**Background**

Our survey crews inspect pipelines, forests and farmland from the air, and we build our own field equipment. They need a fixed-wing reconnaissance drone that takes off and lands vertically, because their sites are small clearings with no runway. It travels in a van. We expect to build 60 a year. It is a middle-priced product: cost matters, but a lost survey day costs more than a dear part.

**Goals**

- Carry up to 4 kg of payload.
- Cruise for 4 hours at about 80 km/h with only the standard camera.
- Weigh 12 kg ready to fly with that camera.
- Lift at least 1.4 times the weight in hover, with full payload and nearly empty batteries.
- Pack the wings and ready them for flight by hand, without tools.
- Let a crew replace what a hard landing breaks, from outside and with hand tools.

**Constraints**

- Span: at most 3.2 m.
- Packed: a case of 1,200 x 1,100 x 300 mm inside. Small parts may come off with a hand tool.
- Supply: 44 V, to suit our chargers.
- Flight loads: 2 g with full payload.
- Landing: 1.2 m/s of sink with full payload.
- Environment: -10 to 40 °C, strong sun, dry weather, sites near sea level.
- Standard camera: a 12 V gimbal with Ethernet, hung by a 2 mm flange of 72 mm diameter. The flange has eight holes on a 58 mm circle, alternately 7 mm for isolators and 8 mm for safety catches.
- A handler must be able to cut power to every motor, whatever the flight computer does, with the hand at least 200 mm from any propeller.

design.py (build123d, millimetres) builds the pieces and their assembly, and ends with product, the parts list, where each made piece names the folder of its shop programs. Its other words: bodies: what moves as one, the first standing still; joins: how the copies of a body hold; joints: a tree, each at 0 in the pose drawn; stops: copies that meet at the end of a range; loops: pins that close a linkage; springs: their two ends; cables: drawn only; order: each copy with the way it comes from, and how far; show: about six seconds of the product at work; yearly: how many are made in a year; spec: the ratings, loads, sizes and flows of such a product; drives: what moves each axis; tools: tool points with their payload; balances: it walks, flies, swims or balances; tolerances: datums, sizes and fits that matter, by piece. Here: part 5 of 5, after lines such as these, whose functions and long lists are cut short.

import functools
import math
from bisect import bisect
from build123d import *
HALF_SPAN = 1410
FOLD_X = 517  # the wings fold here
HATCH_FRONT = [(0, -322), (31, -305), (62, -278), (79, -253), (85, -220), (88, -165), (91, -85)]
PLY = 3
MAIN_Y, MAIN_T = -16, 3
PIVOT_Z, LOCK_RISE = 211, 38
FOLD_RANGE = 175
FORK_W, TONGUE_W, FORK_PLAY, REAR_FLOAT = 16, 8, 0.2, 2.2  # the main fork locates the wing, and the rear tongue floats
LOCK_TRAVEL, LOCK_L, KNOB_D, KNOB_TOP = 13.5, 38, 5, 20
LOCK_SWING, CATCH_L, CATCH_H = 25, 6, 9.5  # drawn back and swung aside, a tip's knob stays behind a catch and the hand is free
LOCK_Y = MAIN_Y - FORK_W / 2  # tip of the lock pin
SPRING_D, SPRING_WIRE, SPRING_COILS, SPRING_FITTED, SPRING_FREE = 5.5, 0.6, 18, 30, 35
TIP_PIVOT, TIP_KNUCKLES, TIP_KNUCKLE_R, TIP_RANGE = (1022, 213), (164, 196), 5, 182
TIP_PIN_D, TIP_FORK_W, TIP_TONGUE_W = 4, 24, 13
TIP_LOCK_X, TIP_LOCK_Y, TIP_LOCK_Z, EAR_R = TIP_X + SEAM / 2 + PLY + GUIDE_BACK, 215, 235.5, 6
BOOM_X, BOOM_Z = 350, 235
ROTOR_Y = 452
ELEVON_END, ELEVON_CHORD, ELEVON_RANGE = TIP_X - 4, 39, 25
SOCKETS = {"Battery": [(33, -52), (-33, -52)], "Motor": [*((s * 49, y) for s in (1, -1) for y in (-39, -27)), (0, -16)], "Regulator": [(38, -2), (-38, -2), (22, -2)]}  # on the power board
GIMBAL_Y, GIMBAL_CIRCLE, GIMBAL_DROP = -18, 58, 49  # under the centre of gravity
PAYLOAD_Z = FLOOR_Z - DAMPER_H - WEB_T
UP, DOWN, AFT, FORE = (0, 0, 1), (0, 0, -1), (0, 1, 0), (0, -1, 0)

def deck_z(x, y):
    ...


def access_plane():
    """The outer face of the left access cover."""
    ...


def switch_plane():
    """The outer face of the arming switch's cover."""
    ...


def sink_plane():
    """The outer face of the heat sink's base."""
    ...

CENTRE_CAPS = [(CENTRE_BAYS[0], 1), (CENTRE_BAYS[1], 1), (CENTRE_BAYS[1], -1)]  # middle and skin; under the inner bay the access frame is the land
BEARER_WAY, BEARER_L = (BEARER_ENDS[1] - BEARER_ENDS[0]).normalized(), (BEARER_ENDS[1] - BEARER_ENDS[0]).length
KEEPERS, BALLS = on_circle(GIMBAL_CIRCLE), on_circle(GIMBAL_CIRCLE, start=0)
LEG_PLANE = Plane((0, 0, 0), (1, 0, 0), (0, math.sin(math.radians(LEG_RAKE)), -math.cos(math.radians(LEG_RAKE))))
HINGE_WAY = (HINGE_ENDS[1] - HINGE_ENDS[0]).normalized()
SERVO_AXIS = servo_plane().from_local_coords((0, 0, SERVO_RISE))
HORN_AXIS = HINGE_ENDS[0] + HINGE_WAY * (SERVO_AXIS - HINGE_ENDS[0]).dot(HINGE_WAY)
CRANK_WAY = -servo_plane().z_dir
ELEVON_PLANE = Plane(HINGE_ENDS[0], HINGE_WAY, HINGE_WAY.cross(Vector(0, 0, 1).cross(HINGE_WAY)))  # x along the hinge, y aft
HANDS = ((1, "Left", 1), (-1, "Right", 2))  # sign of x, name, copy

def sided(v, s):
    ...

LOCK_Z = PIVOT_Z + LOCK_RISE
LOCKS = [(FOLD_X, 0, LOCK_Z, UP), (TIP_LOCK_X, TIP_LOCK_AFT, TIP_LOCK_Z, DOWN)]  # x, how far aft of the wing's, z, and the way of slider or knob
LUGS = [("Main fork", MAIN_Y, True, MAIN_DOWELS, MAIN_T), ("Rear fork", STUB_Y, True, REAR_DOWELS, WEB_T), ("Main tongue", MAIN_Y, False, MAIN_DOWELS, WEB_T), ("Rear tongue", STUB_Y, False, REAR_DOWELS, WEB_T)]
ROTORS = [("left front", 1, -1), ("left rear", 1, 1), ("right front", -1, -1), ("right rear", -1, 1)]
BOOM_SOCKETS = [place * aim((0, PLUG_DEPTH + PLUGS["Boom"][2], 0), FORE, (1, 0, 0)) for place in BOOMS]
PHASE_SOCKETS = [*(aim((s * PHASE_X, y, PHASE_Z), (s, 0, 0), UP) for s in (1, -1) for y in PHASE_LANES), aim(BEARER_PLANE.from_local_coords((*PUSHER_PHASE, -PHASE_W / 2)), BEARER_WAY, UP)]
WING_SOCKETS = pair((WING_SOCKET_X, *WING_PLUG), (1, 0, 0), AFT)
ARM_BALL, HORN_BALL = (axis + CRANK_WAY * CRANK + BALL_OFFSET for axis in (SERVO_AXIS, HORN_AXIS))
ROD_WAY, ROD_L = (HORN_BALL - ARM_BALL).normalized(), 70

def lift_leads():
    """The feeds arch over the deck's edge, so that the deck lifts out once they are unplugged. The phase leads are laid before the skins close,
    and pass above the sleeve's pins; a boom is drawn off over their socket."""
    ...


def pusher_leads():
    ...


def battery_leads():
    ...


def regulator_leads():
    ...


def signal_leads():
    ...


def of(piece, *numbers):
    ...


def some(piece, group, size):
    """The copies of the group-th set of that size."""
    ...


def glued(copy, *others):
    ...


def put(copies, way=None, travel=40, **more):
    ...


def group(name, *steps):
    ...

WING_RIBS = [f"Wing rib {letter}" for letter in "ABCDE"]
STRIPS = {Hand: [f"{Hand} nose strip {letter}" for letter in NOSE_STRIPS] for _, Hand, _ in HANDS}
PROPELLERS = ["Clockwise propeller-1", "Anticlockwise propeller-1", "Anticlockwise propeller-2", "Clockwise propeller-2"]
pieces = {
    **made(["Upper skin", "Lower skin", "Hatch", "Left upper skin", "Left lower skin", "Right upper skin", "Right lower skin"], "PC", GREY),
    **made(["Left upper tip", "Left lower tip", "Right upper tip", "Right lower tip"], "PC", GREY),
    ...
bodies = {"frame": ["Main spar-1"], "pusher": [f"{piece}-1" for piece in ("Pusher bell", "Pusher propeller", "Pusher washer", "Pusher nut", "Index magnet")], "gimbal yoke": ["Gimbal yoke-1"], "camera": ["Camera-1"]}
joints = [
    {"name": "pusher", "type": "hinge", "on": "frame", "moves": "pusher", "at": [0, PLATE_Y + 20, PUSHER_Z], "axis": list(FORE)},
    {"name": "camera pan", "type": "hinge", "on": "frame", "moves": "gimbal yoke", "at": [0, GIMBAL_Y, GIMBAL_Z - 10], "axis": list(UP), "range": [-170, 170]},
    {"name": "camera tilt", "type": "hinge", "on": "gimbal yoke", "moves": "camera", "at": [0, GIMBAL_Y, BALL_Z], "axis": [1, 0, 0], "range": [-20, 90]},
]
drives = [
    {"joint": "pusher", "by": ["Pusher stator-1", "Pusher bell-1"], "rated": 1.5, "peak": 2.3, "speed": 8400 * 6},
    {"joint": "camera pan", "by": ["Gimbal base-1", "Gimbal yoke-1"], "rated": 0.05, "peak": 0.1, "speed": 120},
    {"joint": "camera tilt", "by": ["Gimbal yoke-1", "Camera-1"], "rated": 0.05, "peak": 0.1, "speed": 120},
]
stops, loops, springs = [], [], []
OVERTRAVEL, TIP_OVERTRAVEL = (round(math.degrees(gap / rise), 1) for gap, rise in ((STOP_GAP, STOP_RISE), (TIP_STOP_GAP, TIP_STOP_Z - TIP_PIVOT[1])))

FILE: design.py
# The skins are bonded with elastic polyurethane and cured at 50 C, so that they are taut on the frame and stay smooth in the sun. Its bead is 1 mm thick, and 10 to 12 wide
# Every screw and knob goes into metal with medium threadlocker, and the lugs' screws are class 12.9; no join says so
joins = [
    *glued("Hatch-1", "Hatch tongue-1", "Hatch bow-1", "Hatch pad-1"),
    *glued("Upper skin-1", "Lower skin-1", "Front ledge-1", "Rear ledge-1", "Main spar-1", "Front spar-1", "Firewall-1"),
    *glued("Gasket-1", "Front ledge-1", "Rear ledge-1"),
    *glued("Lower skin-1", "Main spar-1", "Front spar-1", "Front bulkhead-1", "Middle bulkhead-1", "Rear bulkhead-1", "Firewall-1", "Antenna-1", "Switch frame-1", "Sink frame-1"),
    *glued("Main spar-1", *some("Main spar cap", 1, 6)), *glued("Front spar-1", *some("Front spar cap", 1, 6)),
    *glued("Hatch bow-1", *of("Side magnet", 1, 2)), *glued("Hatch pad-1", "Tail magnet-1"), *glued("Rear ledge-1", *of("Side magnet", 3, 4), "Tail magnet-2"),
    *[[*pair_of, "magnet"] for pair_of in (of("Side magnet", 1, 3), of("Side magnet", 2, 4), of("Tail magnet", 1, 2))],
    *[[f"{Hand} sleeve-1", grommet, "snap"] for _, Hand, n in HANDS for grommet in some("Grommet", n, 2)],
    *glued("Front bulkhead-1", "Nose shelf-1", "Battery tray-1"),
    *glued("Middle bulkhead-1", "Battery tray-1", "Equipment floor-1", "Front spar-1"),
    *glued("Equipment floor-1", "Rear bulkhead-1", "Firewall-1", "Pusher controller-1", "Avionics regulator-1", "Servo regulator-1", "Payload regulator-1", "Pitot tube-1"),
    *glued("Front spar-1", *of("Lift controller", 1, 3), *of("Phase socket", 1, 3)),
    *glued("Main spar-1", *of("Lift controller", 2, 4), *of("Phase socket", 2, 4)),
    *glued("Engine bearer-1", "Phase socket-5"),
    *glued("Battery tray-1", "Bay divider-1"),
    *[[f"{kind} socket-{n}", "Power board-1", "solder"] for kind, places in SOCKETS.items() for n in range(1, len(places) + 1)],
    *[[f"{kind} plug-{n}", f"{kind} socket-{n}", "press"] for kind, places in {**SOCKETS, "Phase": PHASE_SOCKETS, "Boom": BOOM_SOCKETS, "Wing": WING_SOCKETS}.items() for n in range(1, len(places) + 1)],
    *glued("Nose shelf-1", "Satellite receiver-1"),
    *glued("Longeron-1", "Airspeed sensor-1"),
    *glued("Pusher bell-1", "Index magnet-1"),
    ["Switch plug-1", "Arming switch-1", "press"],
    *[[ball, plate_name, "snap"] for ball in some("Ball damper", 1, 4) for plate_name in ("Payload plate-1", "Gimbal base-1")],
    *[["Firewall-1" if n < 5 else "Payload plate-1", f"Clinch nut-{n}", "press"] for n in range(1, 9)],
    *[[f"Strap-{n}", f"Battery-{n}", "tie"] for n in (1, 2)],  # closed by hook and loop round pack and tray
    *[[pack, "Battery tray-1", "rests"] for pack in of("Battery", 1, 2)],
]
wing_steps, frame_steps, boom_steps = [], [], []

for n, (name, s, k) in enumerate(ROTORS, 1):
    rotor, way = name + " rotor", (0, k, 0)
    bodies[rotor] = [f"Lift bell-{n}", PROPELLERS[n - 1], f"Propeller cap-{n}", *some("Propeller screw", n, 2)]
    joints.append({"name": rotor, "type": "hinge", "on": "frame", "moves": rotor, "at": [s * BOOM_X, k * ROTOR_Y, BOOM_Z + 15], "axis": [0, 0, s * k]})
    drives.append({"joint": rotor, "by": [f"Lift stator-{n}", f"Lift bell-{n}"], "rated": 1.3, "peak": 1.7, "speed": 11500 * 6})
    boom, socket, foam, shoe = f"Boom-{n}", f"Boom socket-{n}", f"Socket foam-{n}", f"{'Foot' if k < 0 else 'Fin'}-{(n + 1) // 2}"
    joins += [[boom, f"Motor mount-{n}", "clamp"], *glued(boom, f"Leg bracket-{n}"), *glued(f"Leg-{n}", shoe), *glued(socket, foam), [foam, boom, "press"]]  # a spare boom comes with its bracket
    down_leg, ear = tuple(LEG_PLANE.z_dir), (-k, 0, 0)
    boom_steps += [
        group(f"boom {n}", put(boom), put(f"Leg bracket-{n}", way, 100), put(f"Dog screw-{n}", (k, 0, 0), 10), put(f"Bracket screw-{n}", (-k, 0, 0), 10)),
        put(f"@boom {n}", way, 70),
        put([f"Root screw-{n}", f"Root set screw-{n}"], DOWN, 10),
        group(f"leg {n}", put(f"Leg-{n}"), put(shoe, down_leg, 190)),
        put(f"@leg {n}", down_leg, 30),
        put(f"Leg screw-{n}", (1, 0, 0), 15),
        group(f"socket {n}", put(socket), put(foam, in_place="wound"), put(f"Boom plug-{n}", way, 15)),
        put(f"@socket {n}", way, 60),
        group(f"motor {n}", put(f"Motor mount-{n}"), put([f"Lift stator-{n}", f"Lift winding-{n}", *some("Lift bearing", n, 2), f"Lift bell-{n}"], UP), put(some("Motor screw", n, 4), DOWN, 15)),
        put(f"@motor {n}", way),
        put(f"Mount screw-{2 * n - 1}", ear, 10),
        put(f"Mount screw-{2 * n}", (k, 0, 0), 10),
        put(some("Clamp screw", n, 2), ear, 15),
        put(PROPELLERS[n - 1], UP, 15),
        put(f"Propeller cap-{n}", UP, 10),
        put(some("Propeller screw", n, 2), UP, 20),
    ]

dowels = lambda lug_name, n: some("Lug dowel", 2 * [name for name, *_ in LUGS].index(lug_name) + n, 2)
unlocked, latched = {}, {}

for s, Hand, n in HANDS:
    hand, out = Hand.lower(), (s, 0, 0)
    wing, tip, lock, tip_lock, flap, servo, pushrod = (f"{hand} {word}" for word in ("wing", "tip", "lock", "tip lock", "elevon", "servo", "pushrod"))
    upper, lower, spar, tape, surface = (f"{Hand} {word}-1" for word in ("upper skin", "lower skin", "wing spar", "hinge tape", "elevon"))
    servo_frame, cover, end_rib, root_rib, *tips = (f"{Hand} {word}-1" for word in ("servo frame", "servo cover", "end rib", "tip rib", "upper tip", "lower tip"))
    ribs, balls, sockets, bushes = [f"{rib_name}-{n}" for rib_name in WING_RIBS], some("Link ball", n, 2), some("Link socket", n, 2), some("Pivot bush", n, 2)
    strips, stringers = [strip + "-1" for strip in STRIPS[Hand]], [f"Front stringer-{n}", f"Rear stringer-{n}"]
    caps = {web_name: some(cap + " cap", n, 2) for web_name, cap in zip((spar, *stringers), ("Wing spar", "Front stringer", "Rear stringer"))}
    upper_caps, lower_caps = map(list, zip(*caps.values()))
    tube, tip_pins = f"{Hand} sleeve-1", some("Tip pin", n, 2)
    axis, shaft, under = list(sided(HINGE_WAY, s) * s), tuple(sided(HINGE_WAY, s)), tuple(sided(CRANK_WAY, s))
    bodies[wing] = [upper, lower, spar, tape, servo_frame, cover, end_rib, *ribs[:4], *bushes, *strips[2:4], *stringers, *upper_caps, *lower_caps, *dowels("Main tongue", n), *dowels("Rear tongue", n),
                    *(f"{piece}-{n}" for piece in ("Drag spar", "Rear spar", "Kink rib", "Main tongue", "Rear tongue", "Servo", "Servo plug", "Lead grommet", "Tip buffer")), f"Stow magnet-{n + 4}",
                    *some("Main tongue screw", n, 3), *some("Rear tongue screw", n, 2), *some("Kink screw", n, 2), *some("Servo screw", n, 2), *some("Cover screw", n, 4)]
    bodies[tip] = [*tips, root_rib, ribs[4], strips[4], f"Tip spar-{n}", f"Lock guide-{n}", f"Lock spring-{n + 2}", *of("Stow magnet", n + 2, n + 6), *tip_pins, *some("Tip clip", n, 2)]
    bodies[flap] = [surface, f"Horn-{n}", balls[1], f"Horn screw-{n}", f"Horn nut-{n}"]
    bodies[servo] = [f"Servo arm-{n}", balls[0], f"Arm screw-{n}"]
    bodies[pushrod] = [f"Pushrod-{n}", *sockets]
    joints += [
        # The aircraft is held up or laid on its back to fold: each tip goes under its wing, and the wing under the belly. Spread, the lock pins hold them; folded, the stow magnets.
        # With its legs taken off, the pack is 235 mm high
        {"name": f"{hand} fold", "type": "hinge", "on": "frame", "moves": wing, "at": [s * FOLD_X, MAIN_Y, PIVOT_Z], "axis": [0, s, 0], "range": [-OVERTRAVEL, FOLD_RANGE],
         "after": {lock: LOCK_TRAVEL, f"{tip_lock}.slide": LOCK_TRAVEL, f"{tip} fold": TIP_RANGE}, "lifted": True, "holds_by": [f"Lock pin-{n}", f"Main tongue-{n}"]},
        {"name": f"{tip} fold", "type": "hinge", "on": wing, "moves": tip, "at": [s * TIP_PIVOT[0], TIP_KNUCKLES[0], TIP_PIVOT[1]], "axis": [0, s, 0], "range": [-TIP_OVERTRAVEL, TIP_RANGE],
         "after": {f"{tip_lock}.slide": LOCK_TRAVEL}, "lifted": True, "holds_by": [f"Lock pin-{n + 2}", end_rib]},
        {"name": servo, "type": "hinge", "on": wing, "moves": servo, "at": list(sided(SERVO_AXIS, s)), "axis": axis, "range": [-ELEVON_RANGE, ELEVON_RANGE]},
        {"name": pushrod, "type": "hinge", "on": servo, "moves": pushrod, "at": list(sided(ARM_BALL, s)), "axis": axis},  # both ends are ball links
        {"name": flap, "type": "hinge", "on": wing, "moves": flap, "at": list(sided(HORN_AXIS, s)), "axis": axis, "range": [-ELEVON_RANGE, ELEVON_RANGE], "flexes": tape},
    ]
    slider, knob, swing = f"Lock slider-{n}", f"Lock knob-{n}", s * LOCK_SWING
    bodies[lock], bodies[tip_lock] = [f"Lock pin-{n}", slider, f"Slider screw-{n}"], [f"Lock pin-{n + 2}", knob]
    unlocked[lock], unlocked[f"{tip_lock}.slide"], latched[f"{tip_lock}.turn"] = LOCK_TRAVEL, LOCK_TRAVEL, swing
    joints += [
        {"name": lock, "type": "slide", "on": "frame", "moves": lock, "at": [s * FOLD_X, MAIN_Y, LOCK_Z], "axis": list(AFT), "range": [0, LOCK_TRAVEL]},
        {"name": tip_lock, "type": "turn-slide", "on": tip, "moves": tip_lock, "at": [s * TIP_LOCK_X, TIP_LOCK_Y, TIP_LOCK_Z], "axis": list(AFT),
         "range": {"slide": [0, LOCK_TRAVEL], "turn": sorted((0, swing))}, "after": {f"{tip_lock}.slide": LOCK_TRAVEL}},
    ]
    for name, carrier, k, (x, aft, z, _) in zip((lock, tip_lock), ("frame", tip), (n, n + 2), LOCKS):
        seat = LOCK_Y + LOCK_L + aft
        springs.append({"copy": f"Lock spring-{k}", "from": [name, [s * x, seat, z]], "to": [carrier, [s * x, seat + SPRING_FITTED, z]]})
    stops += [{"joint": lock, "at": at, "between": [slider, other]} for at, other in ((0, f"Main fork-{n}"), (LOCK_TRAVEL, f"Slide guide-{n}"))]
    stops += [{"joint": f"{tip_lock}.{way}", "at": at, "between": [knob, other]} for way, at, other in (("slide", 0, root_rib), ("slide", LOCK_TRAVEL, f"Lock guide-{n}"), ("turn", swing, f"Lock guide-{n}"))]
    drives.append({"joint": servo, "by": [f"Servo-{n}", f"Servo arm-{n}"], "rated": 0.4, "peak": 0.76, "speed": 660})
    loops.append({"between": [pushrod, flap], "at": list(sided(HORN_BALL, s)), "axis": axis})
    stops += [*({"joint": f"{hand} fold", "at": angle, "between": [f"Main tongue-{n}", f"Main fork-{n}"]} for angle in (-OVERTRAVEL, FOLD_RANGE)),
              {"joint": f"{tip} fold", "at": -TIP_OVERTRAVEL, "between": [root_rib, end_rib]}, {"joint": f"{tip} fold", "at": TIP_RANGE, "between": [tips[1], f"Tip buffer-{n}"]}]
    centre_ribs, bearer = [f"{piece}-{n}" for piece in ("Root rib", "Boom rib", "Fold rib")], f"Engine bearer-{n}"
    joins += [
        *glued(f"Longeron-{n}", "Main spar-1", "Front spar-1", "Front bulkhead-1", "Middle bulkhead-1", "Rear bulkhead-1", "Bay divider-1", "Battery tray-1", "Equipment floor-1"),
        *glued(bearer, "Rear bulkhead-1", "Firewall-1", "Equipment floor-1", "Lower skin-1"),
        *(join for skin in ("Upper skin-1", "Lower skin-1") for join in glued(skin, f"Longeron-{n}", f"Stub spar-{n}", f"Root stringer-{n}", *centre_ribs, *strips[:2])),
        *glued("Lower skin-1", f"{Hand} access frame-1", f"Stow magnet-{n}"),
        *glued("Main spar-1", *centre_ribs[:2]), *glued("Front spar-1", *centre_ribs), *glued(f"Root stringer-{n}", centre_ribs[0]),
        *glued(f"Stub spar-{n}", f"Boom rib-{n}"), *glued(f"Fold rib-{n}", f"Slide guide-{n}", f"Main fork-{n}", f"Rear fork-{n}", f"Wing socket-{n}"),
        *glued(tube, *some("Saddle", n, 2)), *([tube, pin, "press"] for pin in (f"Cross pin-{n}", *some("Stop pin", n, 2))),
        *glued("Front spar-1", f"Saddle-{2 * n - 1}"), *glued("Main spar-1", f"Saddle-{2 * n}"), [f"Fold rib-{n}", f"Lead clamp-{n}", "snap"],
        *(join for web_name, its_caps in caps.items() for join in glued(web_name, *its_caps)),
        *(join for skin in (upper, lower) for join in glued(skin, spar, f"Drag spar-{n}", f"Rear spar-{n}", f"Kink rib-{n}", end_rib, *ribs[:4], *stringers, *strips[2:4])),
        *(join for skin in tips for join in glued(skin, f"Tip spar-{n}", root_rib, ribs[4], strips[4])), *glued(*tips), *glued(tips[0], f"Stow magnet-{n + 2}"), *glued(tips[1], f"Stow magnet-{n + 6}"),
        *glued(f"Tip spar-{n}", root_rib, ribs[4]), *glued(root_rib, f"Lock guide-{n}"),
        *glued(upper, lower, tape), *glued(lower, servo_frame, f"Tip buffer-{n}", f"Stow magnet-{n + 4}"), *glued(surface, tape, f"Horn-{n}"), *glued(spar, *ribs[1:4], end_rib, f"Kink rib-{n}"),
        *glued(stringers[0], *ribs[2:4]), *glued(stringers[1], *ribs[1:4]),
        *glued(ribs[0], f"Main tongue-{n}", f"Rear tongue-{n}"), *glued(f"Drag spar-{n}", ribs[1], f"Rear tongue-{n}", f"Kink rib-{n}"), [ribs[0], f"Lead grommet-{n}", "snap"],
        *glued("Main spar-1", f"Main fork-{n}"), *glued(f"Stub spar-{n}", f"Rear fork-{n}"), *glued(spar, f"Main tongue-{n}"),  # dowelled, bonded and bolted
        *([f"{name}-{n}", dowel, "press"] for name, *_ in LUGS for dowel in dowels(name, n)),
        [f"Main tongue-{n}", bushes[0], "press"], [f"Rear tongue-{n}", bushes[1], "press"],
        *glued(f"Pushrod-{n}", *sockets), [f"Servo plug-{n}", f"Servo-{n}", "press"],
    ]
    tang, lap, inboard = (0, s, 0), (0, -s, 0), (-s, 0, 0)
    drawn_back = lambda body: {copy: [0, LOCK_TRAVEL, 0] for copy in bodies[body]}
    frame_steps += [
        put(f"Root rib-{n}", UP, 60),
        put(f"Root stringer-{n}", DOWN, 60),
        put(f"Boom rib-{n}", UP, 60),
        group(f"{hand} stub", put(f"Stub spar-{n}"), put(f"Rear fork-{n}", lap, 20), put(dowels("Rear fork", n), tang, 10), put(some("Rear fork screw", n, 2), tang, 15)),
        put(f"@{hand} stub", out, 10),
        group(f"{hand} fold rib", put(f"Fold rib-{n}"), put([f"Slide guide-{n}", f"Wing socket-{n}", f"Lead clamp-{n}"], out, 12)),
        put(f"@{hand} fold rib", UP, 60),
        *(put([f"{spar_name} spar cap-{3 * (n - 1) + k}" for spar_name in ("Main", "Front")], (0, 0, side), 10) for k, (_, side) in enumerate(CENTRE_CAPS, 1)),
        group(f"{hand} sleeve", put(tube), put(f"Cross pin-{n}", out, 35)),
        put(f"@{hand} sleeve", FORE, 360),
        put([*some("Stop pin", n, 2), *some("Grommet", n, 2)], inboard, 26),
        put(some("Phase plug", n, 2), out, 16),
    ]
    wing_steps += [
        put(f"Access cover-{n}", tuple(-sided(access_plane().z_dir, s)), 35),
        put(some("Access screw", n, 4), tuple(-sided(access_plane().z_dir, s)), 10),
        group(f"{hand} drag spar", put(f"Rear tongue-{n}"), put(bushes[1], FORE, 15), put(f"Drag spar-{n}", lap, 20), put(dowels("Rear tongue", n), lap, 10),
              put(some("Rear tongue screw", n, 2), lap, 15), put(f"Kink rib-{n}", FORE, 10)),
        group(f"{hand} pushrod", put(f"Pushrod-{n}"), put([sockets[0], balls[0]], tuple(-sided(ROD_WAY, s)), 12), put([sockets[1], balls[1]], tuple(sided(ROD_WAY, s)), 12)),
        group(f"{hand} servo", put(cover), put([f"Servo-{n}", f"Servo arm-{n}"], tuple(-v for v in under), 30), put(some("Servo screw", n, 2), shaft, 10), put(f"Servo plug-{n}", tuple(-v for v in shaft), 12)),
        group(flap, put(surface), put(f"Horn-{n}", tuple(-sided(ELEVON_PLANE.z_dir, s)), 10)),
        group(f"{hand} lower skin", put(lower), put([servo_frame, *strips[2:4], f"Stow magnet-{n + 4}"], UP, 25), put(f"Tip buffer-{n}", DOWN, 10)),
        group(f"{hand} lower tip", put(tips[1]), put([strips[4], f"Stow magnet-{n + 6}"], UP, 25)),
        group(f"{hand} upper tip", put(tips[0]), put(f"Stow magnet-{n + 2}", DOWN, 15)),
        group(tip,
              put(f"Lock guide-{n}"), put(f"Lock spring-{n + 2}", FORE, 45), put(f"Lock pin-{n + 2}", FORE, 20), put(root_rib, inboard, 25, aside={f"Lock pin-{n + 2}": [0, FORK_W + 0.5, 0]}),
              put(f"Tip spar-{n}", UP, 40), put(ribs[4], UP, 40), put(f"@{hand} lower tip", DOWN, 40), put(f"@{hand} upper tip", UP, 40), put(f"Lock knob-{n}", DOWN, 30)),
        group(f"{hand} panel",
              put(f"Main tongue-{n}"), put(bushes[0], FORE, 15), put(spar, lap, 20), put(dowels("Main tongue", n), lap, 10), put(some("Main tongue screw", n, 3), lap, 15), put([*ribs[1:4], end_rib], UP, 50),
              put(f"@{hand} drag spar", path=[[-4 * s, 0, 0], [0, 0, 60]]), put(some("Kink screw", n, 2), FORE, 15), put(ribs[0], UP, 60), put(f"Lead grommet-{n}", inboard, 8),
              put(stringers, DOWN, 50), put(upper_caps, UP, 10), put(lower_caps, DOWN, 10), put(f"Rear spar-{n}", UP, 20), put(f"@{hand} lower skin", DOWN, 50), put(upper, UP, 50),
              put(f"@{flap}", AFT, 50), put(tape, UP, 10), put(f"@{hand} servo", under, 25), put(some("Cover screw", n, 4), under, 10),
              put(f"@{hand} pushrod", shaft, 10), put([f"Arm screw-{n}", f"Horn screw-{n}"], shaft, 15), put(f"Horn nut-{n}", tuple(-v for v in shaft), 8)),
        group(wing, put(f"@{tip}"), put(f"@{hand} panel", inboard, 30, aside=drawn_back(tip_lock)),
              *(put(pin, path=[[0, k * (TIP_FORK_W + 2.8), 0], [0, 0, -10]], aside=drawn_back(tip_lock)) for pin, k in zip(tip_pins, (-1, 1))), put(some("Tip clip", n, 2), DOWN, 10)),
        put(f"Lock spring-{n}", path=[[0, -70, 0], [10 * s, 0, 0]]),
        put(f"Lock pin-{n}", path=[[0, -40, 0], [10 * s, 0, 0]]),
        put(f"Lock slider-{n}", UP, 15),
        put(f"Slider screw-{n}", UP, 20),
        put(f"Wing plug-{n}", out, 12),
        put(f"@{wing}", out, 30, aside=drawn_back(lock)),
        put(some("Pivot pin", n, 2), FORE, 22),
        put(some("Pivot clip", n, 2), DOWN, 12),
    ]

HATCH_NOSE = [0, HATCH_FRONT[0][1], deck_z(0, HATCH_FRONT[0][1])]
order = [
    group("payload plate", put("Payload plate-1"), put(of("Clinch nut", 5, 6, 7, 8), UP, 5), put(some("Damper tie", 1, 4), UP, 10), put(some("Lower damper screw", 1, 4), DOWN, 10),
          put(some("Damper", 1, 4), UP, 40)),
    group("floor", put("Equipment floor-1"), put(some("Post", 1, 4), UP, 10), put(some("Post screw", 1, 4), DOWN, 15), put(["Pusher controller-1", "Avionics regulator-1", "Servo regulator-1", "Payload regulator-1"], UP, 60)),
    group("firewall", put("Firewall-1"), put(some("Clinch nut", 1, 4), FORE, 5)),
    group("front spar", put("Front spar-1"), put(of("Saddle", 1, 3), FORE, 10), put(some("Front saddle screw", 1, 4), AFT, 15), put([*of("Lift controller", 1, 3), *of("Phase socket", 1, 3)], AFT, 10)),
    group("main spar", put("Main spar-1"), put(of("Saddle", 2, 4), AFT, 10), put(some("Rear saddle screw", 1, 4), FORE, 15), put([*of("Lift controller", 2, 4), *of("Phase socket", 2, 4)], FORE, 10),
          put("Main fork-1", FORE, 20), put(dowels("Main fork", 1), AFT, 10), put(some("Main fork screw", 1, 3), AFT, 15),
          put("Main fork-2", AFT, 20), put(dowels("Main fork", 2), FORE, 10), put(some("Main fork screw", 2, 3), FORE, 15)),
    group("upper skin", put("Upper skin-1"), put("Front ledge-1", DOWN, 15), put("Rear ledge-1", DOWN, 15), put("Gasket-1", UP, 10), put([*of("Side magnet", 3, 4), "Tail magnet-2"], UP, 15)),
    group("lower skin", put("Lower skin-1"), put([strip + "-1" for strips in STRIPS.values() for strip in strips[:2]], UP, 30),
          put(["Left access frame-1", "Right access frame-1", "Switch frame-1", "Antenna-1", "Sink frame-1", *of("Stow magnet", 1, 2)], UP, 20)),
    group("switch", put("Switch cover-1"), put("Arming switch-1", tuple(-switch_plane().z_dir), 25), put("Switch nut-1", tuple(switch_plane().z_dir), 25), put("Switch plug-1", tuple(switch_plane().z_dir), 10)),
    group("radio", put("Heat sink-1"), put("Radio-1", UP, 10), put(some("Radio screw", 1, 4), tuple(-sink_plane().z_dir), 22)),
    group("gimbal", put(["Gimbal base-1", "Gimbal yoke-1", "Camera-1"]), put(some("Ball damper", 1, 4), UP, 10)),
    group("pusher", put("Motor plate-1"), put(["Pusher stator-1", "Pusher winding-1", *of("Pusher bearing", 1, 2), "Pusher bell-1"], AFT, 10), put(some("Pusher screw", 1, 4), FORE, 15),
          put("Index magnet-1", FORE, 10), put("Index sensor-1", FORE, 10), put(some("Index screw", 1, 2), FORE, 10)),
    group("power board", put("Power board-1"), put([*of("Battery socket", 1, 2), *some("Motor socket", 1, 5), *some("Regulator socket", 1, 3)], UP, 10)),
    group("avionics", put("Avionics deck-1"), put(some("Spacer", 1, 8), UP, 10), put("@power board", UP, 10), put("Autopilot-1", UP, 10),
          put(some("Board screw", 1, 8), UP, 20), put(some("Board nut", 1, 8), DOWN, 10)),
    group("hatch", put("Hatch-1"), put(["Hatch tongue-1", "Hatch bow-1", "Hatch pad-1"], DOWN, 15), put([*of("Side magnet", 1, 2), "Tail magnet-1"], DOWN, 10)),
    put("Middle bulkhead-1"), put("Battery tray-1", FORE, 10), put("Front bulkhead-1", FORE, 10), put("@floor", AFT, 10), put("Rear bulkhead-1", DOWN, 70), put("Bay divider-1", UP, 10),
    put("Longeron-1", (1, 0, 0), 10), put("Longeron-2", (-1, 0, 0), 10), put("Nose shelf-1", UP, 10),
    *(put(f"Engine bearer-{n}", path=[list(sided(BEARER_WAY * 8, s)), [0, 0, 80]]) for s, _, n in HANDS), put("Phase socket-5", (-1, 0, 0), 15), put("@firewall", AFT, 10),
    put("@front spar", UP, 120), put("@main spar", UP, 120), *frame_steps,
    put(["Airspeed sensor-1", "Satellite receiver-1"], UP, 60),
    put("@lower skin", DOWN, 70), put("@upper skin", UP, 110), put("Pitot tube-1", DOWN, 50),
    put("@pusher", AFT, 45), put(some("Plate screw", 1, 4), AFT, 40), put("Phase plug-5", path=[list(BEARER_WAY * 17), [-25, -10, 0], [-20, -25, 0], [0, 0, 90]]),
    put("@payload plate", DOWN, 60), put(some("Damper", 2, 4), UP, 20), put(some("Damper washer", 1, 4), UP, 10), put(some("Upper damper screw", 1, 4), UP, 12),
    put("@avionics", path=[[0, PLY + 0.5, 0], [0, 0, 14], [0, -PLY - 0.5, 0], [0, 0, 80]]), put(some("Post screw", 2, 4), UP, 15),
    put([*some("Motor plug", 1, 5), *some("Regulator plug", 1, 3)], UP, 15),
    put("@gimbal", DOWN, 35), put(some("Keeper", 1, 4), DOWN, 90),
    *(put(f"Keeper washer-{k}", path=[[0, 0, -2], [x / 6, y / 6, 0], [0, 0, -90]]) for k, (x, y) in enumerate(KEEPERS, 1)), put(some("Keeper screw", 1, 4), DOWN, 90),
    put("@radio", tuple(-sink_plane().z_dir), 25), put(some("Sink screw", 1, 4), tuple(-sink_plane().z_dir), 22),
    put("@switch", tuple(-switch_plane().z_dir), 35), put(some("Switch screw", 1, 4), tuple(-switch_plane().z_dir), 10),
    *boom_steps, *wing_steps,
    put("Pusher propeller-1", AFT, 35), put("Pusher washer-1", AFT, 20), put("Pusher nut-1", AFT, 15),
    put(of("Battery", 1, 2), UP, 135), put(of("Strap", 1, 2), in_place="threaded"),  # threaded through the empty tray and closed over the packs
    put(of("Battery plug", 1, 2), UP, 15),
    put("@hatch", path=[[0, 12, 3], [0, 0, 40]], turn={"at": HATCH_NOSE, "axis": [1, 0, 0], "angle": 3}),
]

LIFT = [name + " rotor" for name, _, _ in ROTORS]
product = {
    "name": "Nimbus VTOL flying-wing reconnaissance drone",
    "yearly": 60,
    "pieces": pieces,
    "bodies": bodies,
    "joins": joins,
    "joints": joints,
    "drives": drives,
    "stops": stops,
    "loops": loops,
    "springs": springs,
    "balances": True,
    "tools": [{"on": "Payload plate-1", "at": [0, GIMBAL_Y, PAYLOAD_Z], "payload_kg": 4}],
    # Rails
    #   44 V: two packs with their own protection, 8 AWG leads, 150 A anti-spark plugs (300 A peak), shunts and bus of the power board.
    #     65 to 115 A in hover, 8 A in cruise, 290 A for seconds with every motor at its peak; on one pack the autopilot holds that to 180 A
    #   44 V, switched in the return by the board's transistors: the five motor controllers. A 10 ohm resistor charges them first, and the transistors follow after 0.14 s
    #   5.3 V, 10 A: avionics regulator, to the autopilot's left power input; it feeds receiver and airspeed sensor by their bus leads
    #   6 V, 10 A: servo regulator, to the autopilot's right power input and on to its servo headers
    #   12 V, 5 A: payload regulator, to gimbal and radio
    # Loads and inputs
    #   lift motors, 60 A peak, 11500 rpm: a 50 A controller each on the spars, its limit set to 60 A; 12 AWG PTFE wire to an XT60 on the board,
    #     three phase leads of 14 AWG PTFE wire with a plug under the access cover and one in the boom's end, a white signal lead from the headers
    #   pusher, 45 A peak: the 60 A controller on the floor, 12 AWG to an XT60 on the board, three phase leads with a plug on the left bearer, a white signal lead;
    #     its angle sensor has a grey lead to the controller, which brakes the propeller and holds it level whenever the throttle is shut
    #   servos, 2 A peak: a sheathed three-core lead each (signal, 6 V, return) from the headers, with a plug at the fold and one at the servo
    #   gimbal, receiver, radio, airspeed sensor, battery volts and amperes: a grey lead each to a bus socket of the autopilot
    #   video: encoded in the camera, by the blue Ethernet lead to the radio
    #   stop: the transistors conduct only while the arming switch is closed, so an open switch, a broken lead or a loose plug takes the power from all five controllers,
    #     whatever the autopilot does. The lamp in the button and one on the board burn from the switched rail itself, and the autopilot reads it back.
    #     The radio's motor cut stops the motors from afar, and the battery plugs cut everything
    "cables": [*battery_leads(), *lift_leads(), *pusher_leads(), *regulator_leads(), *signal_leads()],
    "order": order,
    "show": [
        {"move": {rotor: 1080 for rotor in LIFT}, "seconds": 1.2, "steady": True},
        {"move": {**{rotor: 1800 for rotor in LIFT}, "pusher": 720, "left servo": 22, "right servo": 22}, "seconds": 1, "steady": True},
        {"move": {"pusher": 1440, "left servo": -22, "right servo": 22, "camera pan": 90, "camera tilt": 60}, "seconds": 1, "steady": True},
        {"move": {"pusher": 2160, "left servo": 0, "right servo": 0, "camera pan": 0, "camera tilt": 0}, "seconds": 0.8, "steady": True},
        {"move": unlocked, "seconds": 0.2},
        {"move": latched, "seconds": 0.2},
        {"move": {"left tip fold": TIP_RANGE, "right tip fold": TIP_RANGE}, "seconds": 1},
        {"move": {"left fold": FOLD_RANGE, "right fold": FOLD_RANGE}, "seconds": 1.2},
    ],
    # A spar's dowel holes are drilled and reamed through its own lug, which is screwed on as the jig; the two stay a pair
    "tolerances": {"together": [["Main spar", "Main fork"], ["Stub spar", "Rear fork"], ["Left wing spar", "Main tongue"], ["Right wing spar", "Main tongue"], ["Drag spar", "Rear tongue"]]},
    "spec": {"grams": 12000, "size": [2 * HALF_SPAN, None, None], "volts": 44, "run_hours": 4},
}
